**Foldable brushless camera quadcopter**

**Who and why**
- For teenagers and adults buying a first camera drone. They carry it in a jacket or small bag and fly indoors or in calm air.
- We sell 200,000 a year. We tool and assemble it ourselves, so it must go together by hand on a simple line.

**Goals**
- Flies 13 minutes on a charge.
- Folds and opens by hand, without tools. The arms stay put both ways.
- The camera tilts from level to at least 70° down, from the remote, within 2 seconds.
- Holds its position indoors, without satellites.
- Obstacle sensing on four sides is an option, added without opening the craft.
- White light at the nose shows the pilot which way the craft points.

**Limits**
- Take-off mass: 180 g at most.
- Folded, with propellers: within 170 × 110 × 90 mm.
- A hard landing puts 5 N upward at each rotor. Nothing may break.
- Air up to 40 °C; no rain.

**Battery**
- The owner changes it by hand. It must not go in upside down.
- It charges from USB-C at 5 V. The craft must not be able to fly while charging.
- The cell stays enclosed when the battery is out.

**Must work with**
- Our existing 2.4 GHz screen remote, for control and video.
- Electric toy safety to EN IEC 62115.

**Cost**
- Aim: 20 US dollars ex works, without the remote.

## Design

**What the brief comes down to**

Three demands pull against each other: 13 minutes in the air, 180 g, and a folded box 110 mm wide. Long flight wants large propellers, and these are what is hard to fold away.

My mass budget is 140 g. A tally piece by piece comes nearer 160 g, so I size the lift for 160 g. The landing load of 5 N at each rotor sizes arms and hinges.

**Propellers and battery**

A rotor of 119 mm sweeps 0.011 m². At 0.39 N of thrust the ideal power is 1.5 W. With half lost in the blades and 40% in the motor, that becomes 5 W. Four rotors and 2 W of electronics make 22 W.

One 1.6 Ah cell holds 1.6 × 3.7 = 5.9 Wh, and 13 minutes at 22 W take 4.8 Wh. Propellers of 80 mm would fold more easily, but rotor power rises as the diameter falls: about 32 W in all, and 9 minutes. A second cell adds 30 g, which takes the tally to 190 g, and adds cost. So it is one cell and large rotors.

Each propeller sits directly on a bought 1503 outrunner wound to 3,300 rpm per volt. Hover needs 3 W at about 6,800 rpm, or 4 mN·m, against 7 mN·m lasting. I estimate full-cell thrust at 1.9 times the weight, still to be tested. Each motor is held to 3.5 A, so the four draw 14 A at most, and the electronics add up to 0.9 A. The battery contacts are rated for 15 A. That peak lasts an instant; full throttle takes 11 A.

**Folding on two levels**

The arms are about 77 mm long in front and 81 mm at the rear, from hinge to motor. Folded in one plane, they would have to lie side by side. That adds a motor cup of 18.6 mm per side and makes about 130 mm, which is too wide.

I put the rear rotors 24 mm lower instead. The rear arms fold forward by 120°, and their propellers pass about 3 mm under the front hinges. The front arms then fold back by 114°, over the rear hinges. Each front leg is turned 21° about its motor, and so stands about 2.5 mm off the hull's hip.

The price is a fixed order: rear first. An open rear arm lies where the front leg must go.

The blades turn on shoulder screws 5 mm from the shaft. Spin flings them out; for packing they lie back along the arm. They are nylon, which bends rather than chips.

**Hinges that also hold the arm**

Five newtons at a rear motor make 5 × 81.2 = 406 N·mm at the hinge. A barrel of 8.6 mm in a socket 2.3 mm high would have to take at least 177 N alone. So each arm has a second journal below, a 6.4 mm peg in a ring. The two are 9 mm apart, and the force falls to 44 N, or about 3 MPa on the peg.

A steel pin with spring and washer would hold and index the arm, but it would fill the barrel, where the motor's leads must pass. One acetal disc, screwed to the barrel from inside, does both. Its thick half retains the arm. Its 0.9 mm half is a leaf spring, with a ridge that drops into a notch at each end. It lifts with 10 N on a 55° flank, 5 mm from the axis; with friction of 0.2 that holds about 0.11 N·m. The motor's peak torque is 0.01 N·m. The notches lie 2° past the stops, so the arm is pressed on its stop and does not rattle.

**Arms as closed boxes**

The motor leads need a channel, and an open channel twists easily. A cover is welded in ultrasonically along the whole arm and makes it a box. The rear neck is 8.8 × 6 mm outside, with walls of 1.0 to 1.1 mm, and a section modulus of 42 mm³. At 360 N·mm the stress is about 9 MPa. I estimate twice that at the corners, still to be tested. The motor's plug passes up through a slot in the barrel, so no lead is exposed.

**Hull, nose and camera**

The lower shell is the frame: it carries the hinge sockets, battery bay, main board and camera cradle. The upper shell closes it, with four screws from below, and holds the pod and the nose lamp. The cell lies behind the rotor centre, and balances camera and lamps in the nose. Two headlights have grooves round them that take the end walls of both shells, and need no screws.

The tilt servo is 8.2 mm thick, and the cheeks beside the camera have under 6 mm inside. So the servo rides in the camera head, and its output is keyed to the left cheek. The head weighs about 7 g; even 10 mm off the axis it needs 0.7 mN·m, against 6. At 60°/s it covers 80° in 1.3 s. Full stabilisation would need more drives, and the cost aim rules it out. A second camera looks down through the cradle to hold position.

**Pod and battery**

Sensors built into the hull would burden every craft, so obstacle sensing is a pod that plugs into the roof. Four infrared emitters look outward, and a receiver sits under a dome. Two snap legs ahead of its middle let it in one way only.

The battery slides in from the tail. Its lower edges are bevelled; upside down, its square edges meet two ribs in the bay's mouth. The USB-C socket is in its front face, which the bay hides, so it can only charge outside the craft.

**Making 200,000 a year**

At this volume moulds pay. Shells, arms, camera, pod and battery case are ABS, which takes paint, plating and ultrasonic welding. It also lets the aerials work inside the hull. Most walls are 1.0 to 1.2 mm, with draft and rounded inside corners. Most pieces open in one line; the front leg's hollow needs a slide, and so do the lower shell's side vents, the nose lamp's hole, the cradle's cheek holes, the battery tray's snap windows and the bezels' grooves. Lenses and sensor windows are polycarbonate. Motors, servo, cameras, video module, cell and screws are bought.

**Assembly and service**

- Motors go into the arms, plugs through the barrels, and covers are welded on.
- The arms enter from below, and the discs are screwed on from above.
- Cradle and camera follow, then video module and main board. All plugs are on top of the board, with different pole counts for lamps, pod, video and servo.
- Headlights, upper shell, belly cover, blades, pod and battery finish it.

Blades change with one screw each. A broken arm is replaced with its cover and motor, because the motor's screws lie under the welded cover. A worn motor costs an arm for the same reason.

**Check against the brief**

- Flight of 13 minutes: met on paper, to be tested.
- Mass: 140 g budgeted, about 160 g by tally. Met; to be weighed.
- Folded size: met, about 152 × 93 × 79 mm over lenses, blades and dome, against 170 × 110 × 90.
- Folding by hand: met, with about 1.4 N at the motor (0.11 N·m over 0.08 m). The owner must learn the order, and the discs' wear and creep are to be tested.
- Landing at 5 N: about 9 MPa in the rear neck. If the craft drifts as it lands, I estimate about 30 MPa at a front leg. ABS yields near 40 MPa: enough for the neck, but not shown for the leg's corners. These must be worked out, and its 1.1 mm walls thickened if they fall short. The welds are in the load path too, so it is to be tested.
- Camera tilt: met, 80° in 1.3 s, against 70° in 2 s. There is no slip clutch; two ribs take a blow at the ends of travel.
- Position hold, and the link to the remote: to be tested.
- Optional sensing on four sides: met as a plug-on pod; its receiver is still to be drawn, and its range is to be tested.
- Nose light: met by two headlights once their boards carry white LEDs, which aren't in the model yet.
- Battery change, keying, USB-C charging, no flight while charging, enclosed cell: met. The case has 1 mm slots round its latch. The USB-C socket has its opening, but must still be added to the charge board.
- Air at 40 °C: to be tested. The motor drivers may run close to their limit, although roof, waist and belly are vented. Their heat, and the enclosed cell's, must be worked out before release.
- EN IEC 62115: to be tested.
- Cost: not costed. One cell and a single camera drive serve it. Parts, moulding and hand assembly, with 50 screws and four welds, must be priced and timed against the 20 dollars before tooling.

Two more weak spots. I estimate the arms' first vibrations at 65 to 110 Hz, just below the hover speed of 113 Hz. The main board therefore sits on silicone grommets. They don't help the arms, so this stays open: the frequencies must be measured, and the arms' stiffness changed until they stand clear of hover. And only pulling the battery truly disconnects the cell, so it should be stored outside the craft.

design.py (build123d, millimetres) builds the pieces and their assembly, and ends with product, the parts list, where each made piece names the folder of its shop programs. Its other words: bodies: what moves as one, the first standing still; joins: how the copies of a body hold; joints: a tree, each at 0 in the pose drawn; after: joints that move first; holds_by: the pair that keeps a setting, or hand, or load; stops: copies that meet at the end of a range; cables: drawn only; order: each copy with the way it comes from, and how far; show: about six seconds of the product at work; comes_out: pulls right out; bends: pressed aside as the other moves; limbs: a latch, tab or flap that bends as part of its piece; yearly: how many are made in a year; spec: the ratings, loads, sizes and flows of such a product; drives: what moves each axis; tools: tool points with their payload; balances: it walks, flies, swims or balances. Part 1 of 3:

FILE: design.py
import functools
import math
from collections import namedtuple

from build123d import *

# The nose points to -y, and +x is the craft's left. Outlines are (x, y) or (x, y, corner radius); halves are given for the left side.

WALL = 1.2  # lower shell
SKIN = 1.05  # upper shell, which carries no arm
ARM_WALL = 1.1  # arms and cradle
THIN = 1.0  # covers, pod, camera and battery case
DRAFT = 0.6
COVE, ROOT_COVE = 0.5, 0.3  # inside corners of the mouldings: between walls, and at the root of a rib or boss
GAP = 0.1  # round covers and between shells
LEAD = 0.4  # lead-in chamfers
GATE_ROOM, GATE_FLAT = 0.7, 0.4  # a hidden edge, and the rim of a lens or window, is cut back so far for its gate's vestige
Screw = namedtuple("Screw", "d length head head_h pilot clear boss")
SHELL_SCREW = Screw(1.7, 6, 3.2, 1.4, 1.35, 2, 3.6)  # thread-forming
SMALL_SCREW = Screw(1.4, 4, 2.7, 1.15, 1.1, 1.65, 3)
DISC_SCREW = SMALL_SCREW._replace(length=5)

# Body
NOSE_SEAM, WAIST_SEAM, HIP_SEAM = 49, 34.5, 24.2  # the upper shell's rim; along the lamp tunnels it lies on their widest line
NOSE_Y, NOSE_FLOOR, WAIST_Y, TAIL_Y = -88.2, 43.5, -17, 48.5
RIM = [(-130, NOSE_SEAM), (WAIST_Y - 0.8, NOSE_SEAM), (WAIST_Y, WAIST_SEAM), (-2, WAIST_SEAM), (8.5, HIP_SEAM), (90, HIP_SEAM)]  # y, z
ROOF_FLAT, ROOF_EDGE, ROOF_OVER = 9, 22, 62  # half widths of the flat back and of its shoulders; a height above all of it
ROOF = [(-92, 52, 7, 7), (-75, 55.2, 5, 7), (-58, 57.8, 2.5, 6), (-41, 59.5, -3, 3), (-24, 60, -7.4, 0.8), (-7, 59.2, -6.2, 0.8),
        (10, 57.8, -6.6, 0.8), (27, 56.2, -6.2, 0.8), (44, 54.2, -5.2, 0.8), (61, 51.5, -5, 0.8)]  # y, height, rise of the shoulder, width of the blend into it
HULL_LOW = [(16.2, NOSE_Y - 0.6), (15.4, -40), (19.2, WAIST_Y - 1.6, 3), (19.2, 45, 5), (14, 50.1, 5)]  # plan at the hip seam
HULL_HIGH = [(15.8, NOSE_Y + 0.4), (15, -40), (18.8, WAIST_Y - 1.6, 3), (18.8, 36.6, 5), (11.9, 43.4, 5)]  # plan above the roof
EDGE_R = 1.3  # round the roof and the hips
LAMP_X, LAMP_Y, LAMP_R, LAMP_HOLE = 20.6, -92.3, 8.1, 12.6
TUNNEL = [(LAMP_Y, LAMP_X - LAMP_R, LAMP_X + LAMP_R, LAMP_R, LAMP_R, 2), (-39.5, 8, 32.4, 11.6, 7.6, 2.5), (-15.5, 9, 18.3, 2.6, 4, 2.5)]  # y, inner and outer x, height, depth, fullness
HORN_AT, HORN_D, HORN_KNEE, HORN_TOP = (16.3, -25.4), 11.6, 55, 60  # the cone behind each lamp tunnel
HIP = [(12, 9.8), (31.9, 28, 5), (31.9, 36.8, 6), (22.6, TAIL_Y, 3), (12, TAIL_Y)]
HIP_ROOF = [(5, 20), (36, 20), (36, 26.6), (21, 33.2, 5), (18.4, 36), (5, 36)]  # x, z
TONGUE_X, NOSE_LAMP_D = 11, 3.15  # the nose face reaches down between the tunnels
VENT_X, VENT_Y, VENT_PITCH, VENTS, VENT_SIZE, VENT_RECESS = 13.4, 21.5, 2.3, 6, (2.8, 1.1), 0.15
BUTTON_AT, BUTTON_D, BUTTON_TOP, BUTTON_TRAVEL = (0, -7), 6, 58.8, 0.25  # sunk 0.4 under the roof, where a holding finger does not reach it
BUTTON_HOLE, BUTTON_COLLAR, BUTTON_GRIP = 6.6, 57, 2.5  # it is pressed so far onto its switch
BUTTON_FLANGE, BUTTON_FLANGE_Z = 7.8, 3.1  # keeps it under the shell's collar: diameter, and height over the stem
BELLY_Z, BAY_Z, BAY_TOP, BAY_X, BAY_Y = 13.8, 14.8, 31, 16.2, -19
BAY = [(BAY_X - 6, BAY_Y, 1), (BAY_X, BAY_Y + 6, 1), (BAY_X, 70)]
TUB_X, TUB_Y, TUB_Z, DECK_END = 17.75, -47, 20.5, 46.6
HIP_COVE_Y = (18, 45.4)  # the corner between hip and bay is coved as far as the upper shell's rim allows
DECK_Z = BAY_TOP + WALL
BELLY_FOOT_AT, BELLY_FOOT_TURN, BELLY_FOOT_Z, TRAY_RIM = (23.9, 26.2), 42, 9, 16.5
BELLY_FOOT, BELLY_FOOT_CORE = (-8, 4.2, -2.9, 2.9, 2.5), (-7.5, 3.6, -2.2, 2.2, 1.8)  # a fin along the hip's edge: its base, outside and inside
SIDE_VENT = (-5, -0.4, 17.4, 20.2)  # in the waist: y and z
NOSE_SCREW, HIP_SCREW, BELLY_SCREWS, CRADLE_SCREWS = (6, -56), (21.2, 24.8), [(14.9, -17.7), (18.6, 44)], [(13, -42.5), (13, -25)]
DECK_WINDOW = [(13, -9, 3), (13, 7.5, 2), (9.2, 7.5, 1.5), (9.2, 15.5, 1.5), (13, 15.5, 2), (13, 38, 3)]  # lightens the deck and cools the battery; it narrows between the board's bosses
TUB_WINDOW = (8.6, -24, 41)  # in the tub's floor and front, for leads and cooling air: half width, to y, to z
BELLY_SLOTS, BELLY_SLOT, BELLY_SLOT_PITCH = 11, (20, 2), 4  # air to the floor of the closed battery case

# Arms. Each is drawn along +x from its hinge, with z = 0 at its underside and the motor cranked to +y.
Arm = namedtuple("Arm", "hinge motor bell_top crank hand floor wide high step dip fold bevel")
FRONT = Arm(hinge=(24.8, -42), motor=(91, -81), bell_top=54, crank=2.6, hand=-1, floor=38, wide=9.4, high=12, step=17.5, dip=12.5, fold=114, bevel=1.6)
REAR = Arm(hinge=(24.8, 34), motor=(91, 81), bell_top=30, crank=7.3, hand=1, floor=13.2, wide=8.8, high=11.3, step=20, dip=22, fold=120, bevel=1)
NECK_LOW, NECK_TOP, ROOT_R, STEP_RUN, DIP_RUN = 3.7, 9.7, 5.3, 2.5, 4.5
ROOT_IN, ROOT_OUT, NECK_BEND = (2.4, -4.4), (-2.6, 4.3), 9  # where the neck's sides leave the root, and where the inner one straightens
CUP_D, CUP_BELOW_BELL, CUP_FLOOR, CUP_LEDGE = 18.6, 8, 1.2, 0.7
REAR_CHINE, NECK_BEVEL = (0.5, 1.8), 0.7  # bevels under the rear beam, and along each neck
NECK_SEAM, SEAM_SIZE = ((9.2, 0.8), (15.2, -2.6)), (0.4, 0.15)  # across the front neck: its ends; width and depth
LEG_TURN, LEG_KNEE = 21, 3
LEG_TOP, LEG_TIP = (4.8, 12.6, 10), (6.6, 10.3, 5.6)  # from and to the motor's axis, width
KNEE_POCKET = [(6, 3.6, 0.4), (7.6, 3.6, 0.4), (8.5, 1.6, 0.4)]  # cores out the leg's root
FOOT_TOP, FOOT_TIP = (2.9, 2.4), (2.2, 1.7)  # half sizes

# Hinges. Each arm turns on two greased journals 9 apart: a barrel in the lower shell, and a peg in a ring of the belly cover or the cradle.
BARREL_D, HINGE_PEG_D, HINGE_FIT, COLLAR_D, SOCKET_H = 8.6, 6.4, 0.2, 11.6, 2.3
END_PLAY, HINGE_PLAY = 0.2, 0.05  # the disc's leaf takes up the end play, and draws the thrust ring against the shelf
SHELF = NECK_TOP + 0.2  # underside of the hinge's shelf
BARREL_TOP = SHELF - HINGE_PLAY + SOCKET_H + END_PLAY
RING_D, RING_FOOT, RING_TOP = 9, 0.6, 3.2
RING_PILOTS, RING_RIBS = (140, 245), (30, 308)  # headings of the ribs that centre a rear ring in its pocket, and that tie it to the rim
EAR_T, EAR = 1.5, [(18.3, -49.4), (29.5, -45.5, 4.2), (29.5, -39.1, 4.2), (23.5, -35.2, 2), (23.5, -30.5, 1), (19.5, -30.5, 0.6), (19.5, -40.6), (18.3, -40.6)]  # carries a front ring
EAR_LUG = (20.7, 22.1, -35.6, -31.8, 0.5)  # hangs from the lower shell through the ear
DISC_D, DISC_T, LEAF_T, LEAF_ROOT, DISC_HOLES = 11.2, 1.6, 0.9, -0.6, [(-2, 1.9), (-2, -1.9)]
WIRE_AT, WIRE_SLOT, WIRE_HOLE, WIRE_NOTCH = (1.1, 0), (1.3, 2.3), 2, 1  # the barrel's slot passes the motor's plug; its key fills the disc's notch
DETENT_REACH, DETENT_H, DETENT_CREST, DETENT_FLANK = (4.5, 5.5), 0.75, 0.3, 55
DETENT_PAST = 2  # each notch lies so many degrees past its stop: the ridge stays 0.2 up its flank, and presses the arm on the stop
WELD_FIT, COVER_STOP_D = 0.04, 1.4  # the cover is welded in ultrasonically, down to half-round ribs, and closes the arm to a box
WELD_BITE, WELD_LEAD, WELD_BEAD_H = 0.2, 20, 0.8  # the shear bead on the cover's edge melts so far into each wall, while the welder's nest backs them; its lead-in and height

# Motors and blades
BELL_D, MOTOR_H, BELL_H, BELL_TOP_T, BELL_RING = 17, 11.5, 7.3, 1.2, 0.45
STATOR_D, STATOR_H, STATOR_Z, TEETH, POLES, AIR_GAP, POLE_GAP = 15, 3, 4.7, 9, 12, 0.15, 1.2  # 1503
BASE_D, BASE_H, TUBE_D, TUBE_TOP = 12, 2, 5.2, 8.6
SHAFT_D, BEARING_D, BEARING_H, BEARING_Z = 1.5, 4, 2, (0.7, TUBE_TOP - 2)  # 681XZZ
MOTOR_PCD, MOTOR_THREAD, MOTOR_SCREW_L = 6.6, 1.4, 3
PIVOT_R, BLADE_ROOT_D, BLADE_ROOT_H = 5, 6.2, 5.4
PIVOT_D, PIVOT_H, PIVOT_HEAD, PIVOT_THREAD, PIVOT_THREAD_L, PIVOT_PLAY = 2.4, 4.1, 4.2, 1.6, 2.2, 0.15
BLADE = [(1.6, 1.9, -1.9, 14, 3.7, 1.8), (4.5, 2.9, -3, 20, 3.5, 1.6), (8.5, 4.7, -5.4, 23, 3, 1.3), (13, 6.1, -7.8, 22, 2.5, 1.15), (19, 6.7, -9.1, 18.5, 2.3, 1.05), (26, 6.6, -9.2, 15.5, 2.3, 1),
         (33, 6.1, -8.4, 13.5, 2.3, 0.95), (40, 5.3, -7.1, 12, 2.3, 0.9), (46, 4.6, -5.7, 10.5, 2.3, 0.85), (50.5, 3.8, -4.1, 9.5, 2.3, 0.8), (54.5, 3, -2.3, 9, 2.3, 0.75)]  # from the pivot, leading and trailing edge, pitch, height, thickness
BLADE_EDGE, BLADE_CAMBER, BLADE_SWING = 0.55, 0.05, (-129.5, 133)  # it swings until it meets the other blade
# Arm, side, angle of the bell, swing of each blade. Diagonal rotors turn the same way, so the rear blades take their hands from the front ones
ROTORS = {"front left": (FRONT, 1, 48, (5, 1)), "front right": (FRONT, -1, 137, (3, 10)), "rear left": (REAR, 1, 135, (7, -4)), "rear right": (REAR, -1, 49, (-12, 5))}

# Headlights, along their axis from the tunnel's end, forward
BEZEL_R, BEZEL_H, LENS_R, LENS_SEAT, LENS_RISE = 7.5, 1.5, 6.4, 1, 3.2
THROAT_R, THROAT_AT, LAMP_BOARD_D, LAMP_PAD, BOARD_T = 2.9, -5.3, 10, 2.2, 0.8
LAMP_PEGS, LAMP_PEG_D = [(0, side * (THROAT_R + THIN / 2)) for side in (1, -1)], 0.9  # centre the board

# Camera, about its tilt axis
TILT_Y, TILT_Z, TILT_RANGE = -70, 25, 80
TILT_STOP_X, TILT_OVER = 9.2, 2  # two ribs stop the head so many degrees past each end, and take a blow off the servo
CAMERA_FACE, CAMERA_BACK, FACE_WALL, PANE_T, WINDOW_DEEP = 9.8, 7.5, 2.6, 0.5, 1.1
CAMERA_MID = [(11.8, -17, 3.6), (13.4, 0), (13.8, 13, 2)]  # x and z at the seam
CAMERA_FRONT = [(10.8, -16.5, 3.2), (11.9, 0), (13.3, 12.5, 1.6)]
CAMERA_REAR = [(11, -15.2, 3.2), (12.6, 0), (13, 12.6, 1.6)]
PANE = [(10.1, -12.5, 0.8), (10.95, 0), (12.25, 11.5, 0.8)]
MAIN_WINDOW, SIDE_WINDOW = [(9.4, -11.7, 1.2), (10.1, -0.8, 1.2)], [(0.6, 1.4, 1.2), (10.2, 0.4, 1.2), (11.3, 10.7, 1.2), (0.6, 10.7, 1.2)]
MAIN_LENS, SIDE_LENS, LENS_RING, LENS_HOLE = (0, -5.6), (5.9, 6.6), 6.6, 4.4
CAMERA_SCREW, MODULE, MODULE_DEEP = (8, 7.8), 6, 2.8
SERVO_X, SERVO_HALF, SERVO_LOW, SPLINE_D, SPLINE_FLATS, SPLINE_END = (-9, 7.5), 4.1, -12.2, 3, 2.3, 11.8  # 2 g class
TRUNNION_D, TRUNNION_HOLE, DRIVEN_TIP, IDLE_TIP, TRUNNION_BORE = 5.8, 6.1, 8.6, 11.4, 3.4
CHEEK_R, CHEEK_IN, CHEEK_SEAM, CHEEK_OUT, CHEEK_BEVEL = 9.7, 14.3, 15.8, 22.6, (4, 1.6)
CRADLE_X, CRADLE_Y, CRADLE_Z, CRADLE_TOP, CRADLE_STEP = 18.85, -50.3, BAY_Z - ARM_WALL, FRONT.floor + RING_TOP, -40.5
SKID, SKID_H = (15.4, 18.4, -41, -32.8, 0.8), 1.3  # under each edge of the cradle
CHEEK_SCREW, CHEEK_BOSS, CHEEK_PEG, PEG_D = (-3.9, 5.5), 18.4, (15, -3), 2  # y and z from the tilt axis
LEAD_SLOT, LEAD_SLOT_Z, CRADLE_NOTCH = (3, 1.6), 2, (6, 36.5)  # the leads leave the camera's back, and loop over the cradle's wall: half sizes; half width and foot
FLOW_AT, FLOW_HOLE = (0, -33), 4.4

# Sensor pod, about the middle of its seam
POD_Y, POD_Z, POD_SEAT = -29, 69.8, 60.5
POD_MID, POD_FRONT, POD_REAR = (0, 13.3, 5.9), (21.4, 12.2, 5.6), (-11.2, 11.5, 5.4)  # forward of the seam, half width, half height
CREST, CREST_H = (6.4, 8.6), 0.6  # half widths of the flat on top
POD_NECK, SPIGOT, SPIGOT_H = (8, 6.3), (5.4, 2.7), 5.7  # half sizes
CATCH_X, CATCH_T, CATCH_BARB = 7.5, 1.1, 0.4  # two snap legs ahead of the seam hold the pod with about 8 N, and let it in one way only
PORT_D, PORT_HOLE, PORT_OUT, DOME_D, DOME_H, DOME_FLANGE = 5.4, 3.15, 1.2, 4.8, 2.2, 6.6
MIRROR_R, MIRROR_AT = 1.1, 1.45  # a mirrored cone hangs so far under the dome's crown, and turns level echoes down to the receiver
SHROUD_D = 8.6  # black foam from the board to the roof keeps the emitters' spill off the receiver
POD_PLUG, POD_PINS, POD_PITCH, SOCKET_L, SOCKET_FLANGE = (4.2, 1.5), 4, 2, 4.3, 0.8  # half sizes of a 2.0 mm four-pin connector
WELL_DEEP = SPIGOT_H + SOCKET_FLANGE + THIN  # to the underside of its floor
POD_BOARD, POD_BOARD_Z, POD_RAIL, POD_PADS_Y = (-8.6, 8.6, -19, 9.9), -3.6, 5, 0
EMITTERS = [(0, -20.1, -90), (14.2, 0, 0), (0, 12.1, 90), (-14.2, 0, 180)]  # tip, heading
EMITTER_D, EMITTER_L, EMITTER_LEG, EMITTER_PITCH = 3, 5.3, 6.9, 2.54

# Battery cartridge, from the foot of its front face
BATTERY_Y, BATTERY_Z, BATTERY_L, BATTERY_X, TRAY_H = -16.8, BAY_Z + 0.1, 72, 15.8, 14.7
BATTERY = [(BATTERY_X - 6, 0, 2), (BATTERY_X, 6, 2), (BATTERY_X, BATTERY_L, 2)]
KEY_BEVEL, KEY_L = 1.8, 12  # the case's lower edges are bevelled: upside down, it stops on two ribs in the bay's mouth
CELL, CELL_BOARD, CELL_Y = (28, 52, 11), 2, 16  # a 112852 pouch, and what its protection board adds to the length
CELL_PAD, CELL_PAD_AT = (3, 26, TRAY_H - THIN - CELL[2]), (11.6, 35)  # squeezed from 4
LATCH_X, LATCH_T, LATCH_ROOT, LATCH_BARB, LATCH_END, BARB_H, LATCH_PRESS, LATCH_FLOAT = 7.5, (2, 1.2), 50, 61.2, 69.3, 1.2, 6.3, 0.3
LATCH_RIBS_X, LATCH_RIBS_Y, LATCH_RIB = (2.3, 6.9), (36, 49.4), (THIN, 1.7)  # a frame of ribs under the lid holds the tongue's root: width and depth
LIP_IN, HOOKS_Y, HOOK_W, HOOK_DROP, HOOK_LEDGE, HOOK_BARB = THIN + 0.08, (12, 38, 62), 4, 2.4, 1.3, 0.45  # the lid snaps into the tray
CONTACT_X, CONTACT_FLANGE, CONTACT_Y, CONTACT_Z, BLADE_PITCH, CONTACT_BLADE = 5.55, 6.8, BATTERY_Y - 0.85, 25.5, 5, (0.5, 5, 3)  # two-pole blade connector
CONTACT_LEAD = 0.6  # the socket's slots flare by more than the pack's play in the bay
USB_X, USB_Y, CHARGE_Z, CHARGE_PADS = 4.8, 3.5, 2.3, (11.4, 12.4)
CHARGE_BOARD = [(8.6, 1.3), (13.6, 6.3), (13.6, 14.4)]

# Main board and modules
MAIN_BOARD, MAIN_Z, MAIN_T, MAIN_HOLES, MAIN_HOLE_D = (-15.5, 15.5, -43, 38.6), 42.2, 0.8, [(12.2, -12), (12.2, 11.5)], 3.2
MAIN_TOP = MAIN_Z + MAIN_T
GROMMET_D, GROMMET_LIP = 4.8, 0.8  # each lip is 1.0 when free
SHOULDER_D, SHOULDER_HEAD, SHOULDER_THREAD_L = 2.4, 4.2, 4  # the board's screws seat on their bosses
SWITCH_W, SWITCH_BODY, SWITCH_H, SWITCH_STEM, SWITCH_SPAN, SWITCH_PITCH = 6, 3.5, 9.5, 3.5, 9, 4.5
BAROMETER_AT, FOAM = (-8.5, 2.5), (6, 5.6, 3)
BRIDGE_Y = {FRONT: -25, REAR: 30.5}  # the middle of each motor's driver
MOTOR_PLUG_X, MOTOR_PLUG_AHEAD, MOTOR_PLUG_PITCH = 12.1, 10.3, 1.2  # Molex Pico-EZmate, 4.2 x 1.3, pressed in from above
BOARD_STOP, BOARD_STOP_GAP = (14.7, 17, -38.2, -37), 0.3  # a rib under each front corner takes the push on the plugs, and leaves the board free on its grommets
SUPPLY_PADS = (2.4, -40.2)
HEADERS = {"lamps": (-4.8, -14), "pod": (4.8, -14), "video": (-4.2, -35.2), "servo": (4.6, -35.2)}  # JST SH, all on top: 6, 5, 4 and 3 poles, so that no plug fits another's header
HEADER_PITCH = 1
HEADER_H, AERIAL_AT = 4.3, (13.8, 2.5)
VIDEO_BOARD, VIDEO_Z, VIDEO_HOLES = (-14, 14, -42, -26.5), 25.6, [(11.5, -39.5), (-11.5, -29)]

SIDE, ACROSS = Plane.YZ, Plane.XZ  # outlines in (y, z) drawn toward +x, and in (x, z) drawn toward -y
CUT, KEEP = Mode.SUBTRACT, Mode.INTERSECT
STANDING = (Align.CENTER, Align.CENTER, Align.MIN)


def tan(degrees):
    return math.tan(math.radians(degrees))


def turned(point, degrees, about=(0, 0)):
    c, s = math.cos(math.radians(degrees)), math.sin(math.radians(degrees))
    return (about[0] + c * point[0] - s * point[1], about[1] + s * point[0] + c * point[1], *point[2:])


def whole(half):
    """An outline from its left half."""
    return [*half, *((-p[0], *p[1:]) for p in reversed(half))]


def rect(x0, x1, y0, y1, r=0):
    return [(x0, y0, r), (x1, y0, r), (x1, y1, r), (x0, y1, r)]


def centred(half_x, half_y, r=0, at=(0, 0)):
    return rect(at[0] - half_x, at[0] + half_x, at[1] - half_y, at[1] + half_y, r)


def corners(points):
    """Each corner of an outline with the ways in and out, and its radius."""
    spots = [Vector(*p[:2]) for p in points]
    for k, p in enumerate(points):
        yield spots[k], (spots[k] - spots[k - 1]).normalized(), (spots[(k + 1) % len(spots)] - spots[k]).normalized(), p[2] if len(p) > 2 else 0


def inset(points, by):
    """The outline moved inward; its radii follow."""
    sense = math.copysign(1, sum(a[0] * b[1] - b[0] * a[1] for a, b in zip(points, [*points[1:], points[0]])))
    out = []
    for at, a, b, r in corners(points):
        spot = at + Vector(0, 0, sense).cross(a + b) * (by / (1 + a.dot(b)))
        out.append((spot.X, spot.Y, r and max(r - by * math.copysign(1, a.cross(b).Z * sense), 0.2)))
    return out


def outline(points, z=0.0):
    ends, edges, up = [], [], Vector(0, 0, z)
    for at, a, b, r in corners(points):
        half = math.acos(max(-1, min(1, a.dot(b)))) / 2
        reach = r * math.tan(half)
        ends.append((at - a * reach + up, r and at + (b - a).normalized() * (r / math.cos(half) - r) + up, at + b * reach + up))
    for (start, mid, end), following in zip(ends, [*ends[1:], ends[0]]):
        if mid:
            edges.append(Edge.make_three_point_arc(start, mid, end))
        edges.append(Edge.make_line(end, following[0]))
    return Wire(edges)


def between(first, z0, second, z1, on=Plane.XY):
    """A loft with straight sides from one outline to another."""
    return Solid.make_loft([outline(first, z0), outline(second, z1)], ruled=True).moved(Location(on))


def prism(points, z0, z1, draft=DRAFT, on=Plane.XY):
    """The outline at z0, extruded to z1 and narrowing by its draft."""
    if not draft:
        return Solid.extrude(Face(outline(points, z0)), (0, 0, z1 - z0)).moved(Location(on))
    return between(points, z0, inset(points, abs(z1 - z0) * tan(draft)), z1, on)


def post(at, d, z0, z1, draft=DRAFT, on=Plane.XY):
    """A boss or hole of diameter d at z0, narrowing by its draft toward z1."""
    base, high = Plane((*at, z0), x_dir=(0.8, 0.6, 0), z_dir=(0, 0, z1 - z0)), abs(z1 - z0)
    return (Solid.make_cone(d / 2, d / 2 - high * tan(draft), high, base) if draft else Solid.make_cylinder(d / 2, high, base)).moved(Location(on))


def peg(at, d, tip, root, draft=-DRAFT, on=Plane.XY):
    """A post with a lead-in at its tip."""
    neck = tip + math.copysign(LEAD, root - tip)
    return [post(at, d, neck, root, draft, on), post(at, d, neck, tip, 45, on)]


def flare(at, d, face, deep, on=Plane.XY):
    """The lead-in of a hole, from its face to a signed depth."""
    return post(at, d + 2 * abs(deep), face, face + deep, 45, on)


def pilot(at, screw, mouth, room, on=Plane.XY):
    """The hole that a screw forms its thread in, as deep as the screw is long, or as the signed room allows."""
    return post(at, screw.pilot + 0.05, mouth, mouth + math.copysign(min(screw.length, abs(room)), room), on=on)


def slab(profile, half=80):
    """A side profile (y, z) drawn right across the body."""
    return prism(profile, -half, half, 0, SIDE)


def spun(profile):
    """A profile (radius, z) revolved about z."""
    return Solid.revolve(Face(outline(profile)).moved(Location(ACROSS)), 360, Axis.Z)


def coved(room, where, r=COVE):
    """A hollow with the chosen edges rounded, which become a piece's inside corners."""
    return room.fillet(r, room.edges().filter_by(where))


def lying_at(axis, *heights):
    """Chooses the edges that lie flat at one of these heights along an axis."""
    return lambda edge: any(all(abs((edge @ t).dot(axis.direction) - height) < 0.01 for t in (0, 0.5, 1)) for height in heights)


def both(*solids):
    return [copy for s in solids for copy in (s, s.mirror(Plane.YZ))]


def pairs(*spots):
    return [(side * x, y) for x, y in spots for side in (1, -1)]


def handed(part):
    """The piece of the other hand."""
    with BuildPart() as other:
        add(part.mirror(Plane.XZ))
    return other.part


# Where the arms lie

def arm_span(arm):
    return math.sqrt(math.dist(arm.hinge, arm.motor) ** 2 - arm.crank ** 2)


def arm_heading(arm):
    return math.degrees(math.atan2(arm.motor[1] - arm.hinge[1], arm.motor[0] - arm.hinge[0]) - arm.hand * math.atan2(arm.crank, arm_span(arm)))


def arm_place(arm, side):
    return Location((side * arm.hinge[0], arm.hinge[1], arm.floor), (0, 0, 90 + side * (arm_heading(arm) - 90)))


def on_left(arm, point):
    """A point of an arm's plan, as it lies on the left side of the body."""
    return turned((point[0], arm.hand * point[1], *point[2:]), arm_heading(arm), arm.hinge)


def arm_plan(arm, end):
    inner, outer = arm.crank - arm.wide / 2, arm.crank + arm.wide / 2
    return [(-2, -2.5), ROOT_IN, (NECK_BEND, inner, 6), (end, inner), (end, outer), (outer - 2, outer, 5), ROOT_OUT]


def sweep_plan(arm):
    """The sector through which the left arm folds. Its two walls are the stops."""
    plan = arm_plan(arm, 45)
    stop = [a + 0.6 * (b - a) for a, b in zip(ROOT_IN, plan[2])]
    folded = [turned(p, -arm.fold) for p in ((45, stop[1]), stop, ROOT_IN)]
    return [on_left(arm, p) for p in (ROOT_OUT, plan[5][:2], plan[4], turned((70, 0), -arm.fold / 2), *folded)]


def pocket(arm, depth):
    """Its ceiling's cove is small enough to clear the neck at either stop."""
    top = arm.floor + SHELF + 2 * depth
    room = prism(inset(sweep_plan(arm), -HINGE_PLAY - depth), arm.floor, top) + post(arm.hinge, 2 * (ROOT_R + 0.4 + depth), arm.floor, top)
    return room if depth else coved(room, lying_at(Axis.Z, top), ROOT_COVE)


def ring(arm):
    """The left arm's lower bearing."""
    return post(arm.hinge, RING_D, arm.floor + RING_FOOT, arm.floor + RING_TOP, 0)


def ring_bore(arm):
    return [post(arm.hinge, HINGE_PEG_D + HINGE_FIT, arm.floor + RING_FOOT, arm.floor + RING_TOP, 0), flare(arm.hinge, HINGE_PEG_D + HINGE_FIT, arm.floor + RING_TOP, -0.3)]


def detent(start, end):
    """The ridge under a hinge disc, between two radii."""
    return prism(whole([(DETENT_CREST / 2, -DETENT_H), (DETENT_CREST / 2 + DETENT_H / tan(DETENT_FLANK), 0)]), start, end, 0, SIDE)


# The body's skin. Each solid takes a depth under the skin, so that a shell is one less the other.

def roof_section(y, top, rise, blend):
    flat, mid, edge, foot = (ROOF_FLAT, y, top), (ROOF_FLAT + blend, y, top), (ROOF_EDGE, y, top + rise), (ROOF_EDGE, y, 10)
    right = [(-p[0], *p[1:]) for p in (foot, edge, mid, flat)]
    return Wire([Edge.make_bezier(flat, mid, edge), Edge.make_line(edge, foot), Edge.make_line(foot, right[0]), Edge.make_line(*right[:2]), Edge.make_bezier(*right[1:]), Edge.make_line(right[3], flat)])


def roof(depth):
    return Solid.make_loft([roof_section(y, top - depth * 1.05, rise, blend) for y, top, rise, blend in ROOF])


def tongue(back):
    return prism([(TONGUE_X, NOSE_SEAM + 1), (TONGUE_X - 0.4, NOSE_FLOOR), (0.4 - TONGUE_X, NOSE_FLOOR), (-TONGUE_X, NOSE_SEAM + 1)], -NOSE_Y - back, 130, 0, ACROSS)


def hull(depth):
    with BuildPart() as body:
        add(between(inset(whole(HULL_LOW), depth * 1.15), HIP_SEAM, inset(whole(HULL_HIGH), depth * 1.15), ROOF_OVER))
        add(roof(depth), mode=KEEP)
        walls = [f for f in body.faces() if abs(f.normal_at().Z) < 0.4]
        eaves = [e for f in walls for e in f.edges() if e.bounding_box().min.Z > 45]
        fillet([e for e in eaves if e.center().Y > -33 or e.center().Y < NOSE_Y + 1 + depth], WALL / 2 if depth else EDGE_R)
        add(slab([*RIM, (90, 0), (-130, 0)]) - tongue(1.8), mode=CUT)
    return body.part


def arch(y, x0, x1, high, full):
    """A lamp tunnel's section above the seam, or below it if high is negative."""
    turns = [k * math.pi / 12 for k in range(13)]
    reach = [(abs(math.cos(t)) ** full + abs(math.sin(t)) ** full) ** (-1 / full) for t in turns]
    points = [Vector((x0 + x1) / 2 + (x1 - x0) / 2 * r * math.cos(t), y, NOSE_SEAM + high * r * math.sin(t)) for t, r in zip(turns, reach)]
    ways = [Vector(-abs(high) * tan(1.5), 0, way * high) * (math.pi / 12) for way in (1, -1)]
    return Wire([Edge.make_spline(points, ways, parameters=list(range(13)), scale=False), Edge.make_line(points[-1], points[0])])


def tunnel(depth, way):
    """The left lamp tunnel, above (way 1) or below (-1) the seam."""
    rows = [(y + depth * back, x0 + depth, x1 - depth * side, way * ((high if way > 0 else low) - depth * top), full)
            for (y, x0, x1, high, low, full), (back, side, top) in zip(TUNNEL, ((1, 0.95, 0.95), (-0.25, 1.05, 1.05), (-0.3, 1.1, 1.1)))]
    with BuildPart() as body:
        add(Solid.make_loft([arch(*row) for row in rows], ruled=True))
        lean = [(LAMP_Y + depth + 0.03, NOSE_SEAM - way), (LAMP_Y + depth + 0.18, NOSE_SEAM + 10 * way), (LAMP_Y - 3, NOSE_SEAM + 10 * way), (LAMP_Y - 3, NOSE_SEAM - way)]
        add(slab(lean), mode=CUT)  # draft on its end
    return body.part


def horn(depth):
    foot, knee, high = HORN_D / 2 - depth, HORN_KNEE - 0.4 * depth - NOSE_SEAM, HORN_TOP - 1.2 * depth - NOSE_SEAM
    return spun([(0, 0), (foot, 0), (foot - 0.9, knee, 2 - depth), (1.1 - 0.5 * depth, high, 1.8 - depth), (0, high)]).moved(Location((*HORN_AT, NOSE_SEAM), (0, 0, 180)))


def hip(depth):
    with BuildPart() as body:
        add(prism(inset(HIP, depth), HIP_SEAM, 40, 1))
        add(prism([(x, z, r or depth and COVE) for x, z, r in inset(HIP_ROOF, depth)], 0, -60, 0, ACROSS), mode=KEEP)
        walls = [f for f in body.faces() if abs(f.normal_at().Z) < 0.1 and f.center().X > HIP[0][0] + 1]
        fillet([e for f in walls for e in f.edges() if e.bounding_box().min.Z > HIP_SEAM + 1 and e.center().X > 19], COVE if depth else EDGE_R)
    return body.part


@functools.cache
def upper_skin(depth):
    with BuildPart() as skin:
        add(hull(depth))
        for part in (tunnel(depth, 1), horn(depth), hip(depth)):
            add(both(part))
    return skin.part


def lamp_holes():
    return [post((x, NOSE_SEAM), LAMP_HOLE, -LAMP_Y - 2, 130, 0, ACROSS) for x in (LAMP_X, -LAMP_X)]


def bay_mouth():
    return prism(whole([(BAY_X + 0.55, HIP_SEAM - 1), (BAY_X + 0.1, BAY_TOP)]), -TAIL_Y + 8, -90, 0, ACROSS)


def nose_lamp_hole():
    return post((0, NOSE_SEAM), NOSE_LAMP_D, -NOSE_Y - 2, 130, 0, ACROSS)


def well_plan():
    """For the pod's spigot, with a wing for each snap leg."""
    x, y = SPIGOT
    return whole([(CATCH_X, POD_Y - y), (CATCH_X, POD_Y + GAP), (x, POD_Y + GAP), (x, POD_Y + y)])


def make_upper_shell():
    well_foot, grilles = POD_SEAT - WELL_DEEP, pairs((VENT_X, VENT_Y + VENT_PITCH * (VENTS - 1) / 2))
    bosses = [*((at, NOSE_SEAM) for at in pairs(NOSE_SCREW)), *((at, HIP_SEAM) for at in pairs(HIP_SCREW))]
    with BuildPart() as inside:
        add([post(at, SHELL_SCREW.boss + 0.2, foot, NOSE_SEAM + 12 if foot > HIP_SEAM else 36, -DRAFT) for at, foot in bosses])
        add([prism([(x, y, 0.8) for x, y, _ in inset(well_plan(), -WALL)], well_foot, ROOF_OVER, -DRAFT), post(BUTTON_AT, BUTTON_HOLE + 2 * WALL, BUTTON_COLLAR, ROOF_OVER, -DRAFT)])
        add(upper_skin(SKIN / 2), mode=KEEP)
    with BuildPart() as shell:
        add(upper_skin(0))
        add(prism(centred(POD_NECK[0] + 0.6, POD_NECK[1] + 0.6, 1.5, (0, POD_Y)), POD_SEAT, POD_SEAT - 1.3, -3))  # the pod's seat
        add(upper_skin(SKIN), mode=CUT)
        add(inside.part)
        fillet(shell.edges(Select.NEW), ROOT_COVE)
        add([post(at, SHELL_SCREW.pilot + 0.1, foot, foot + SHELL_SCREW.length + WALL) for at, foot in bosses], mode=CUT)
        add([prism(well_plan(), well_foot, POD_SEAT, -DRAFT), prism(inset(well_plan(), -LEAD), POD_SEAT, POD_SEAT - LEAD, 45)], mode=CUT)
        add(prism(centred(SPIGOT[0] + GAP, SPIGOT[1] + GAP, at=(0, POD_Y)), well_foot, well_foot + THIN, 0))  # the socket's flange lies on this floor
        add(prism(centred(POD_PLUG[0] + 0.08, POD_PLUG[1] + 0.08, at=(0, POD_Y)), well_foot, well_foot + THIN, 0), mode=CUT)
        add([post(BUTTON_AT, BUTTON_HOLE, BUTTON_COLLAR, ROOF_OVER, 0), flare(BUTTON_AT, BUTTON_HOLE, BUTTON_COLLAR, LEAD)], mode=CUT)
        add([prism(centred(VENT_SIZE[0] / 2 + 0.6, VENT_PITCH * VENTS / 2 + 0.8, 0.6, at), NOSE_SEAM, ROOF_OVER, 0) - roof(VENT_RECESS) for at in grilles], mode=CUT)
        with BuildSketch(Plane.XY.offset(NOSE_SEAM)):
            with Locations(*grilles), GridLocations(0, VENT_PITCH, 1, VENTS):
                Rectangle(*VENT_SIZE)
        extrude(amount=ROOF_OVER - NOSE_SEAM, mode=CUT)
        add([*lamp_holes(), bay_mouth(), nose_lamp_hole()], mode=CUT)
    return shell.part


TUB_TOP = [(-130, NOSE_SEAM), (WAIST_Y - 0.9, NOSE_SEAM), (WAIST_Y + 1, NOSE_SEAM - 1), (WAIST_Y + 2, WAIST_SEAM + 2), (-2, WAIST_SEAM + 2), (2.5, DECK_Z), (11, DECK_Z), (11.5, HIP_SEAM), (90, HIP_SEAM)]  # y, z


def nose_rooms(depth):
    """The lower shell's nose and tub from inside, or (depth 0) the nose alone from outside."""
    with BuildPart() as room:
        add(both(tunnel(depth, -1)))
        add(prism(rect(depth - LAMP_X, LAMP_X - depth, NOSE_Y + depth, TUB_Y + 5 - depth), NOSE_SEAM, NOSE_FLOOR + depth))
        if not depth:
            fillet(room.edges(Select.NEW).filter_by(lying_at(Axis.Z, NOSE_FLOOR)), COVE)
        add(slab([(WAIST_Y - 0.9 - depth, NOSE_SEAM + 1), (WAIST_Y - 1.3 - depth, 30), (0, 30), (0, NOSE_SEAM + 1)]), mode=CUT)
        if depth:
            add(both(pocket(FRONT, depth)), mode=CUT)
            for ends, floor in (((TUB_Y + depth, BAY_Y - 2 * WALL + depth, 0.9), TUB_Z + depth), ((BAY_Y - 5, 10), BAY_TOP + depth)):  # the tub, and over the deck
                add(coved(prism(rect(depth - TUB_X, TUB_X - depth, *ends), NOSE_SEAM, floor), lying_at(Axis.Z, floor)))
    return room.part


def tongue_notch():
    return prism(whole([(TONGUE_X + 0.15, NOSE_SEAM + 1), (TONGUE_X - 0.32, NOSE_FLOOR - 1)]), -NOSE_Y - WALL - 0.3, 130, 0, ACROSS)


def contact_notch():
    """The battery plug drops into the bulkhead through the deck."""
    return [prism(rect(-CONTACT_X - 0.1, CONTACT_X + 0.1, BAY_Y - 3, BAY_Y + 1), CONTACT_Z - 3, DECK_Z + 1, -3),
            prism(rect(-CONTACT_FLANGE - 0.3, CONTACT_FLANGE + 0.3, BAY_Y + 0.2, CONTACT_Y + CONTACT_BLADE[1] + 0.3), BAY_TOP, DECK_Z + 1, 0)]


def tub_window():
    half, back, top = TUB_WINDOW
    return [prism(rect(-half, half, TUB_Y - 2, end), TUB_Z - 0.1, high, 3) for end, high in ((back, TUB_Z + WALL + 0.1), (TUB_Y + 2.5, top))]


def nose_wells():
    return [post(at, SHELL_SCREW.head + 0.4, NOSE_FLOOR, NOSE_SEAM - WALL) for at in pairs(NOSE_SCREW)]


def corner_holes():
    """The bay's front corners are cored from above."""
    return [post(at, 2.2, DECK_Z + 0.1, TUB_Z + THIN) for at in pairs(BELLY_SCREWS[0])]


def side_vent():
    return prism(rect(*SIDE_VENT, 0.4), BAY_X - 0.2, 60, -1, SIDE)


def hip_cores():
    """The hollows of the left hip, before and behind its hinge pocket."""
    hinge_x, hinge_y = REAR.hinge
    with BuildSketch(Plane.XY.offset(BAY_Z)) as mouths:
        add(Face(outline(inset(HIP, WALL + 0.1))))
        add([Face(outline(points)) for points in (inset(sweep_plan(REAR), -HINGE_PLAY - WALL), rect(0, BAY_X + WALL, 0, 60), rect(0, hinge_x, hinge_y - 3.4, hinge_y + 3.4))], mode=CUT)
        with Locations(REAR.hinge):
            Circle(ROOT_R + 0.4 + WALL, mode=CUT)
    rounded = [Face(mouth.outer_wire().offset_2d(-COVE - 0.2).offset_2d(COVE + 0.2)) for mouth in mouths.sketch.faces()]
    return [coved(extrude(mouth, HIP_SEAM - WALL - BAY_Z, (0, 0, 1), taper=DRAFT, mode=Mode.PRIVATE), lying_at(Axis.Z, HIP_SEAM - WALL)) for mouth in rounded]


def make_lower_shell():
    barb, lug_tip, side = BATTERY_Y + LATCH_BARB, CRADLE_TOP - EAR_T - LEAD, TUB_X + 0.05
    belly = [(90, 0), (BAY_Y - 0.9, 0), (BAY_Y - 1.3, TUB_Z, COVE), (TUB_Y + 0.3, TUB_Z), (TUB_Y + 0.05, NOSE_FLOOR, COVE), (-130, NOSE_FLOOR)]
    hip_cove = [(side + 0.6, HIP_SEAM), (side, HIP_SEAM, COVE), (side - tan(DRAFT), HIP_SEAM + 1), (side - 0.5, HIP_SEAM - 0.3)]
    cores = hip_cores()
    with BuildPart() as shell:
        add(prism(rect(-TUB_X, TUB_X, TUB_Y - 2, TAIL_Y + 0.2), NOSE_SEAM, BAY_Z))
        add(slab([*TUB_TOP, *belly]), mode=KEEP)
        add(prism(rect(-side, side, 10.5, DECK_END, 1), HIP_SEAM, DECK_Z))
        add([nose_rooms(0), *both(prism(HIP, HIP_SEAM, BAY_Z), prism(hip_cove, -HIP_COVE_Y[0], -HIP_COVE_Y[1], 0, ACROSS))])
        add(both(*cores), mode=CUT)
        add(both(prism(rect(TUB_X - 0.5, EAR_LUG[1] + GAP, EAR_LUG[2] - 0.5, EAR_LUG[3] + 0.5, 0.6), CRADLE_TOP + GAP, NOSE_FLOOR + 0.5, 0),
                 prism(rect(*EAR_LUG), lug_tip + LEAD, CRADLE_TOP + GAP, 0), prism(rect(*EAR_LUG), lug_tip + LEAD, lug_tip, 35)))
        add([nose_rooms(WALL), coved(prism(whole(BAY), BAY_Z, BAY_TOP), lying_at(Axis.Z, BAY_TOP))], mode=CUT)
        add(both(prism(rect(*BOARD_STOP), MAIN_Z - BOARD_STOP_GAP, TUB_Z + WALL / 2, -DRAFT)))
        fillet(shell.edges(Select.NEW).filter_by(lambda e: e.length > 10), ROOT_COVE)
        for arm in (FRONT, REAR):
            add(both(pocket(arm, 0)), mode=CUT)
            top = arm.floor + SHELF + SOCKET_H
            add(both(post(arm.hinge, COLLAR_D, top - SOCKET_H + WALL / 2, top)))
            add(both(post(arm.hinge, BARREL_D + HINGE_FIT, arm.floor + NECK_TOP, top, 0)), mode=CUT)
            for angle in (DETENT_PAST, -arm.fold - DETENT_PAST):  # detent notches, open and folded
                add(both(detent(BARREL_D / 2 - 0.5, COLLAR_D / 2 + 0.1).moved(arm_place(arm, 1) * Location((0, 0, BARREL_TOP), (0, 0, arm.hand * angle)))), mode=CUT)
        bosses = [*((at, SHELL_SCREW, MAIN_Z - GROMMET_LIP, DECK_Z) for at in pairs(*MAIN_HOLES)), *((at, SMALL_SCREW, VIDEO_Z, TUB_Z + WALL) for at in VIDEO_HOLES),
                  *((at, SHELL_SCREW, BAY_Z, TUB_Z) for at in pairs(*CRADLE_SCREWS)), *((at, SHELL_SCREW, BAY_Z, HIP_SEAM - WALL) for at in pairs(BELLY_SCREWS[1]))]
        add([post(at, screw.boss + 0.2, tip, root + math.copysign(0.3, root - tip), -DRAFT) for at, screw, tip, root in bosses])
        fillet(shell.edges(Select.NEW).filter_by(lambda e: e.is_closed), ROOT_COVE)
        add([pilot(at, screw, tip, root - tip) for at, screw, tip, root in bosses], mode=CUT)
        add([*(post(at, SHELL_SCREW.pilot, BAY_Z, TUB_Z, 0) for at in pairs(BELLY_SCREWS[0])), *corner_holes()], mode=CUT)
        add([post(at, SHELL_SCREW.head + 0.4 + 2 * WALL, NOSE_FLOOR + WALL / 2, NOSE_SEAM) for at in pairs(NOSE_SCREW)])  # pedestals for the nose screws
        fillet(shell.edges(Select.NEW), ROOT_COVE)
        add([*nose_wells(), *(post(at, SHELL_SCREW.clear, NOSE_FLOOR, NOSE_SEAM, 0) for at in pairs(NOSE_SCREW))], mode=CUT)
        add([post(at, SHELL_SCREW.clear, HIP_SEAM - 2, HIP_SEAM, 0) for at in pairs(HIP_SCREW)], mode=CUT)
        add([*tub_window(), prism(whole(DECK_WINDOW), BAY_TOP, DECK_Z + 0.1, -1)], mode=CUT)
        add(prism(rect(-LATCH_X - 0.5, LATCH_X + 0.5, barb - 3.3, barb + LATCH_FLOAT), BAY_TOP - 1, DECK_Z + 1, 0), mode=CUT)  # the battery's latch catches here
        add([*lamp_holes(), tongue_notch(), *contact_notch(), *both(side_vent())], mode=CUT)
    return shell.part

def make_belly_cover():
    edge = inset(HIP, 0.12)
    plan = whole([(TUB_X - 0.4, BAY_Y - 0.9, 1), (TUB_X - 0.4, 14.8), *edge[1:4]])
    fin = Plane((*BELLY_FOOT_AT, 0), x_dir=turned((1, 0, 0), BELLY_FOOT_TURN))
    spoke = lambda heading, reach: prism([turned(p, heading, REAR.hinge) for p in rect(RING_D / 2 - 0.5, reach, -THIN / 2, THIN / 2)], BAY_Z - 0.1, REAR.floor + RING_TOP, 0)
    key = [(BAY_X - KEY_BEVEL - 0.15, BAY_Z), (BAY_X - GAP, BAY_Z), (BAY_X - GAP, BAY_Z + KEY_BEVEL - 0.4), (BAY_X - 0.55, BAY_Z + KEY_BEVEL - 0.4)]
    with BuildPart() as rim:  # closes the foot of each hinge pocket
        add(prism(edge, BAY_Z - 0.1, TRAY_RIM, 0))
        add(prism(inset(edge, WALL), BAY_Z - 0.1, TRAY_RIM, 0) - [spoke(heading, 12) for heading in RING_RIBS], mode=CUT)
        add(prism(inset(sweep_plan(REAR), 0.15), BAY_Z - 0.1, TRAY_RIM, 0), mode=KEEP)
    with BuildPart() as cover:
        add(prism(plan, BELLY_Z, BAY_Z, 0))
        add(both(between(rect(*BELLY_FOOT), BELLY_Z, centred(1.1, 1, 0.8), BELLY_FOOT_Z, fin)))
        fillet(cover.edges().group_by(Axis.Z)[0], 0.5)
        add(both(between(rect(*BELLY_FOOT_CORE), BAY_Z, centred(0.6, 0.55, 0.4), BELLY_FOOT_Z + 2, fin)), mode=CUT)
        add(both(rim.part, ring(REAR), *(spoke(heading, ROOT_R + 0.3) for heading in RING_PILOTS), prism(key, 0.5 - TAIL_Y, KEY_L - TAIL_Y, 0, ACROSS)))
        add(both(*ring_bore(REAR)), mode=CUT)
        with BuildSketch(Plane.XY.offset(BELLY_Z)):
            with Locations(*pairs(*BELLY_SCREWS)):
                Circle(SHELL_SCREW.clear / 2)
            with Locations((0, BATTERY_Y + CELL_Y + CELL[1] / 2)), GridLocations(0, BELLY_SLOT_PITCH, 1, BELLY_SLOTS):
                SlotOverall(*BELLY_SLOT)
        extrude(amount=BAY_Z - BELLY_Z, mode=CUT)
    return cover.part


def make_power_button():
    """From the end of the switch's stem."""
    top, bore, r, low = BUTTON_TOP - MAIN_TOP - SWITCH_H, SWITCH_STEM / 2 - 0.03, BUTTON_D / 2, BUTTON_FLANGE_Z
    with BuildPart() as button:
        add(spun([(0, top - THIN), (bore - 0.36, top - THIN), (bore - 0.3, 0), (bore, 0), (bore, LEAD - BUTTON_GRIP), (bore + LEAD, -BUTTON_GRIP), (r - 0.06, -BUTTON_GRIP),
                  (r, low), (BUTTON_FLANGE / 2, low), (BUTTON_FLANGE / 2, low + THIN), (r, low + THIN), (r - 0.03, top, 0.6), (0, top)]))
    return button.part


# Arms

def cup_top(arm):
    return arm.bell_top - CUP_BELOW_BELL - arm.floor


def motor_seat(arm):
    return arm.bell_top - MOTOR_H - arm.floor


def motor_at(arm):
    return arm_span(arm), arm.crank


def cover_stops(arm):
    """The ribs that the cover is welded down to, in the root and along the beam."""
    root = [(turned((ROOT_R - ARM_WALL, 0), angle), NECK_LOW) for angle in (130, 230)]
    along = [((x, arm.crank + side * (arm.wide / 2 - ARM_WALL)), 0) for x in (arm.dip + DIP_RUN + 4, arm_span(arm) - CUP_D - 6) for side in (1, -1)]
    return [post(at, COVER_STOP_D, level + THIN, arm.high, -DRAFT) for at, level in root + along]


def motor_screws(arm):
    return [turned((MOTOR_PCD / 2, 0), angle, motor_at(arm)) for angle in (0, 120, 240)]


def underside(arm):
    return [(-40, NECK_LOW), (arm.dip, NECK_LOW), (arm.dip + DIP_RUN, 0), (130, 0)]


def along_arm(profile):
    return prism(profile, -60, 60, 0, ACROSS)


def leg_plane(arm):
    return Plane((*motor_at(arm), 0), x_dir=turned((1, 0, 0), LEG_TURN))


def leg_section(inner, outer, wide):
    return [(inner, -wide / 2, 0.4), (outer, -wide / 2, 1.4), (outer, wide / 2, 1.4), (inner, wide / 2, 0.4)]


def under_back(arm, depth):
    """All that lies so deep under an arm's back, which steps up from the neck to the beam."""
    return along_arm(inset([(-40, -5), (130, -5), (130, arm.high), (arm.step + STEP_RUN, arm.high), (arm.step, NECK_TOP), (-40, NECK_TOP)], depth))


def beam(arm):
    """Root, neck and beam, as far as the motor's axis."""
    end, half = arm_span(arm), arm.wide / 2
    with BuildPart() as body:
        add(prism(arm_plan(arm, end), 0, arm.high))
        add(post((0, 0), 2 * ROOT_R, 0, NECK_TOP))
        add(under_back(arm, 0), mode=KEEP)
        for side in (1, -1):
            edge = [(arm.crank + side * (half - arm.bevel - 1), arm.high + 1), (arm.crank + side * (half + 1), arm.high - arm.bevel - 1), (arm.crank + side * (half + 1), arm.high + 1)]
            add(prism(edge, arm.step + 0.2, end + 1, 0, SIDE), mode=CUT)
    return body.part


def channel(arm, depth):
    """The hollow of root, neck and beam. The beam's corners take the radius that leaves a full wall under its bevels."""
    end, half, neck = arm_span(arm), arm.wide / 2 - depth, NECK_TOP - depth
    with BuildPart() as room:
        add([prism(inset(arm_plan(arm, end), depth), 0, neck), post((0, 0), 2 * (ROOT_R - depth), 0, neck)])
        fillet(room.edges().filter_by(lying_at(Axis.Z, neck)), COVE)
        with BuildPart() as span:
            add(prism(rect(arm.step, end, arm.crank - half, arm.crank + half), 0, arm.high - depth))
            fillet(span.edges().filter_by(Axis.X).group_by(Axis.Z)[-1], arm.bevel / (2 - math.sqrt(2)) - depth)
            add(under_back(arm, depth), mode=KEEP)
    return room.part


def bell_room(arm, depth):
    return post(motor_at(arm), BELL_D + 1 + 2.2 * depth, cup_top(arm), arm.high + 1, -15)


def wire_window(arm):
    x, y = motor_at(arm)
    return prism(rect(x - CUP_D / 2 - 3, x - BASE_D / 2 - 0.3, y - 2.5, y + 2.5), THIN + 0.5, cup_top(arm) - ARM_WALL, 3)


def arm_room(arm, depth):
    """The wire channel and the room under the motor, both open below."""
    floor = motor_seat(arm) - depth * CUP_FLOOR / ARM_WALL
    with BuildPart() as room:
        add(channel(arm, depth))
        add([post(motor_at(arm), CUP_D - 2 * (ARM_WALL - depth), floor, arm.high, -DRAFT), bell_room(arm, depth)], mode=CUT)
        add(post(motor_at(arm), CUP_D - 2 * depth, 0, THIN))
        add(coved(post(motor_at(arm), CUP_D - 2 * (depth + CUP_LEDGE * depth / ARM_WALL), THIN, floor), lying_at(Axis.Z, floor)))
        add(wire_window(arm))
    return room.part


def leg_groove(arm):
    """The hollow in the leg's inner face, which a slide forms."""
    rows = [([(-90, -wide / 2 + ARM_WALL - 1.2), (outer - ARM_WALL, -wide / 2 + ARM_WALL, 0.4), (outer - ARM_WALL, wide / 2 - ARM_WALL, 0.4), (-90, wide / 2 - ARM_WALL + 1.2)]) for _, outer, wide in (LEG_TOP, LEG_TIP)]
    with BuildPart() as groove:
        add(between(rows[0], 0, rows[1], -arm.floor, leg_plane(arm)))
        add(along_arm([(-90, 0.4), (20, -1), (20, 2.2 - arm.floor), (-90, 0.6 - arm.floor)]).moved(Location(leg_plane(arm))), mode=KEEP)
    return groove.part


@functools.cache
def arm_piece(arm):
    motor, (chine_w, chine_h) = motor_at(arm), REAR_CHINE
    with BuildPart() as body:
        add(beam(arm))
        add(along_arm([*underside(arm)[:3], (arm.dip + DIP_RUN, -5), (-40, -5)]), mode=CUT)
        add(along_arm(rect(ROOT_R + 1, arm.step + 0.1, NECK_TOP - NECK_BEVEL, NECK_TOP + 0.2)) - prism(arm_plan(arm, motor[0]), NECK_TOP - NECK_BEVEL, NECK_TOP + 0.2, 45), mode=CUT)
        for side in (1, -1) * (arm is REAR):
            add(prism([(arm.crank + side * (arm.wide / 2 + dy), z) for dy, z in ((-chine_w, 0), (chine_w, 2 * chine_h), (chine_w, 0))], arm.dip, motor[0], 0, SIDE), mode=CUT)
        add([post(motor, CUP_D, chine_h, end) for end in (0, cup_top(arm))] if arm is REAR else post(motor, CUP_D, 0, cup_top(arm)))
        add(bell_room(arm, 0), mode=CUT)
        add([post((0, 0), 2 * ROOT_R - 0.6, NECK_TOP, SHELF - HINGE_PLAY, 0), post((0, 0), BARREL_D, NECK_TOP, BARREL_TOP, 0)])  # thrust ring and barrel
        chamfer(body.edges().filter_by(GeomType.CIRCLE).filter_by(lambda e: abs(e.center().Z - BARREL_TOP) < 0.01), 0.3)
        add(prism(rect(0.5 - BARREL_D / 2, LEAF_ROOT - GAP, 0.02 - WIRE_NOTCH / 2, WIRE_NOTCH / 2 - 0.02, 0.3), BARREL_TOP, BARREL_TOP + THIN, 3))  # clocks the disc
        add(arm_room(arm, ARM_WALL) - cover_stops(arm), mode=CUT)
        if arm is FRONT:
            with BuildSketch(Plane.XY.offset(NECK_TOP)):
                SlotArc(Edge.make_line(*NECK_SEAM), SEAM_SIZE[0])
            extrude(amount=-SEAM_SIZE[1], mode=CUT)
            top, knee = leg_section(*LEG_TOP), inset(leg_section(*LEG_TOP), LEG_KNEE * tan(1))
            add(between(top, 0, leg_section(*LEG_TIP), -arm.floor, leg_plane(arm)))
            fillet(body.edges().group_by(Axis.Z)[0], 0.3)
            with BuildPart():
                add(between(top, 0, knee, LEG_KNEE, leg_plane(arm)))
                add(between(knee, LEG_KNEE, leg_section(LEG_TOP[0] + 0.2, CUP_D / 2 + 0.3, LEG_TOP[2] - 1.2), cup_top(arm) - 0.3, leg_plane(arm)))
                add(post(motor, CUP_D - 2 * ARM_WALL, 0, cup_top(arm), 0), mode=CUT)
            add(prism(top, 0, motor_seat(arm), -DRAFT, leg_plane(arm)) & post(motor, CUP_D - ARM_WALL, 0, motor_seat(arm), 0))  # the leg's root under the motor
            add([leg_groove(arm), prism([*KNEE_POCKET, *((x, -y, r) for x, y, r in KNEE_POCKET[::-1])], cup_top(arm), 0.3, on=leg_plane(arm))], mode=CUT)
        add(coved(post(motor, CUP_D - 2 * ARM_WALL - 0.1, cup_top(arm), motor_seat(arm)), lying_at(Axis.Z, motor_seat(arm))), mode=CUT)
        add([post(at, d, motor_seat(arm) - CUP_FLOOR - 0.1, motor_seat(arm), 0) for at, d in [(motor, 2.8), *((at, MOTOR_THREAD + 0.25) for at in motor_screws(arm))]], mode=CUT)
        add(prism(centred(*WIRE_SLOT, 0.6, WIRE_AT), NECK_LOW + 2, BARREL_TOP, -DRAFT), mode=CUT)
        add([post(at, DISC_SCREW.pilot, NECK_LOW + 2, BARREL_TOP, 0) for at in DISC_HOLES], mode=CUT)
    return body.part


def weld_bead(arm):
    """Round the cover's edge, as moulded: widest at the outer face. Along the neck it follows the channel's draft."""
    (span, crank), edge, lead = motor_at(arm), ARM_WALL - WELD_BITE, WELD_BEAD_H * tan(WELD_LEAD)
    neck, half = edge + NECK_LOW * tan(DRAFT), arm.wide / 2
    stations = [(arm.dip, NECK_LOW, half - neck), (arm.dip + DIP_RUN, 0, half - edge), (span, 0, half - edge)]
    sections = [outline([(crank + y, z + up) for y, up in whole([(wide, 0), (wide - lead, WELD_BEAD_H)])], x).moved(Location(SIDE)) for x, z, wide in stations]
    with BuildPart() as bead:
        add([prism(inset(arm_plan(arm, span), neck), NECK_LOW, NECK_LOW + WELD_BEAD_H, WELD_LEAD), post((0, 0), 2 * (ROOT_R - neck), NECK_LOW, NECK_LOW + WELD_BEAD_H, WELD_LEAD)])
        split(bisect_by=SIDE.offset(arm.dip), keep=Keep.BOTTOM)
        add([Solid.make_loft(sections, ruled=True), post((span, crank), CUP_D - 2 * edge, 0, WELD_BEAD_H, WELD_LEAD)])
    return bead.part


@functools.cache
def cover_piece(arm):
    """Closes the wire channel, and carries the hinge's peg. The rear one carries the foot."""
    motor, edge = motor_at(arm), ARM_WALL + WELD_FIT
    below = [*underside(arm), (130, -5), (-40, -5)]
    with BuildPart() as cover:
        add([prism(inset(arm_plan(arm, motor[0]), edge), 0, NECK_TOP, 0), post((0, 0), 2 * (ROOT_R - edge), 0, NECK_TOP, 0), post(motor, CUP_D - 2 * edge, 0, THIN, 0)])
        add(along_arm(inset(below, -THIN)), mode=KEEP)
        add(weld_bead(arm))
        add([along_arm(below), prism(rect(-2 * ROOT_R, edge + GATE_ROOM - ROOT_R, -ROOT_R, ROOT_R), 0, NECK_TOP, 0)], mode=CUT)
        add(peg((0, 0), HINGE_PEG_D, RING_FOOT, NECK_LOW, 0))
        add(post((0, 0), HINGE_PEG_D - 2 * ARM_WALL, RING_FOOT, NECK_LOW), mode=CUT)
        if arm is FRONT:
            add(prism(inset(rect(LEG_TOP[0], CUP_D, -LEG_TOP[2] / 2, LEG_TOP[2] / 2), -0.15), 0, THIN, 0, leg_plane(arm)), mode=CUT)
        else:
            top, tip = (centred(*half, 0.7, motor) for half in (FOOT_TOP, FOOT_TIP))
            add(between(top, 0, tip, -arm.floor))
            add(between(inset(top, THIN), THIN, inset(tip, THIN), 1.5 - arm.floor), mode=CUT)
    return cover.part


def make_front_right_arm():
    return arm_piece(FRONT)


def make_front_left_arm():
    return handed(arm_piece(FRONT))


def make_rear_left_arm():
    return arm_piece(REAR)


def make_rear_right_arm():
    return handed(arm_piece(REAR))


def make_front_right_arm_cover():
    return cover_piece(FRONT)


def make_front_left_arm_cover():
    return handed(cover_piece(FRONT))


def make_rear_left_arm_cover():
    return cover_piece(REAR)


def make_rear_right_arm_cover():
    return handed(cover_piece(REAR))


def make_hinge_disc():
    """The thick half keeps the barrel in its socket. The thin half is the detent's leaf spring: it presses with 4 N in the notch
    and 10 N at 0.55 of lift, which holds 0.11 N m against the motor's 0.01."""
    with BuildPart() as disc:
        with BuildSketch():
            Circle(DISC_D / 2)
            with Locations(WIRE_AT):
                Circle(WIRE_HOLE / 2, mode=CUT)
                Rectangle(DISC_D, WIRE_NOTCH, align=(Align.MAX, Align.CENTER), mode=CUT)
            with Locations(*DISC_HOLES):
                Circle(DISC_SCREW.clear / 2, mode=CUT)
        extrude(amount=DISC_T)
        add(prism(rect(LEAF_ROOT, 2 * DISC_D, LEAF_T, DISC_D, 0.4), -DISC_D, DISC_D, 0, ACROSS), mode=CUT)
        add(detent(*DETENT_REACH))
    return disc.part


# Blades

def blade_point(row, share, lift):
    """A point of a blade's section, share of the way from trailing to leading edge, lift thicknesses over its camber line."""
    x, lead, trail, pitch, z, thick = row
    y, belly = trail + share * (lead - trail), 4 * share * (1 - share)
    return Vector(x, y, z + (y - (lead + trail) / 2) * tan(pitch) + belly * BLADE_CAMBER * (lead - trail) + lift * (BLADE_EDGE + (thick - BLADE_EDGE) * belly * (0.6 + 0.8 * share)))


def blade_section(row):
    upper, lower = ([blade_point(row, k / 4, lift) for k in range(5)] for lift in (0.5, -0.5))
    steps = list(range(5))
    return Wire([Edge.make_spline(upper, parameters=steps), Edge.make_line(upper[-1], lower[-1]), Edge.make_spline(lower[::-1], parameters=steps), Edge.make_line(lower[0], upper[0])])
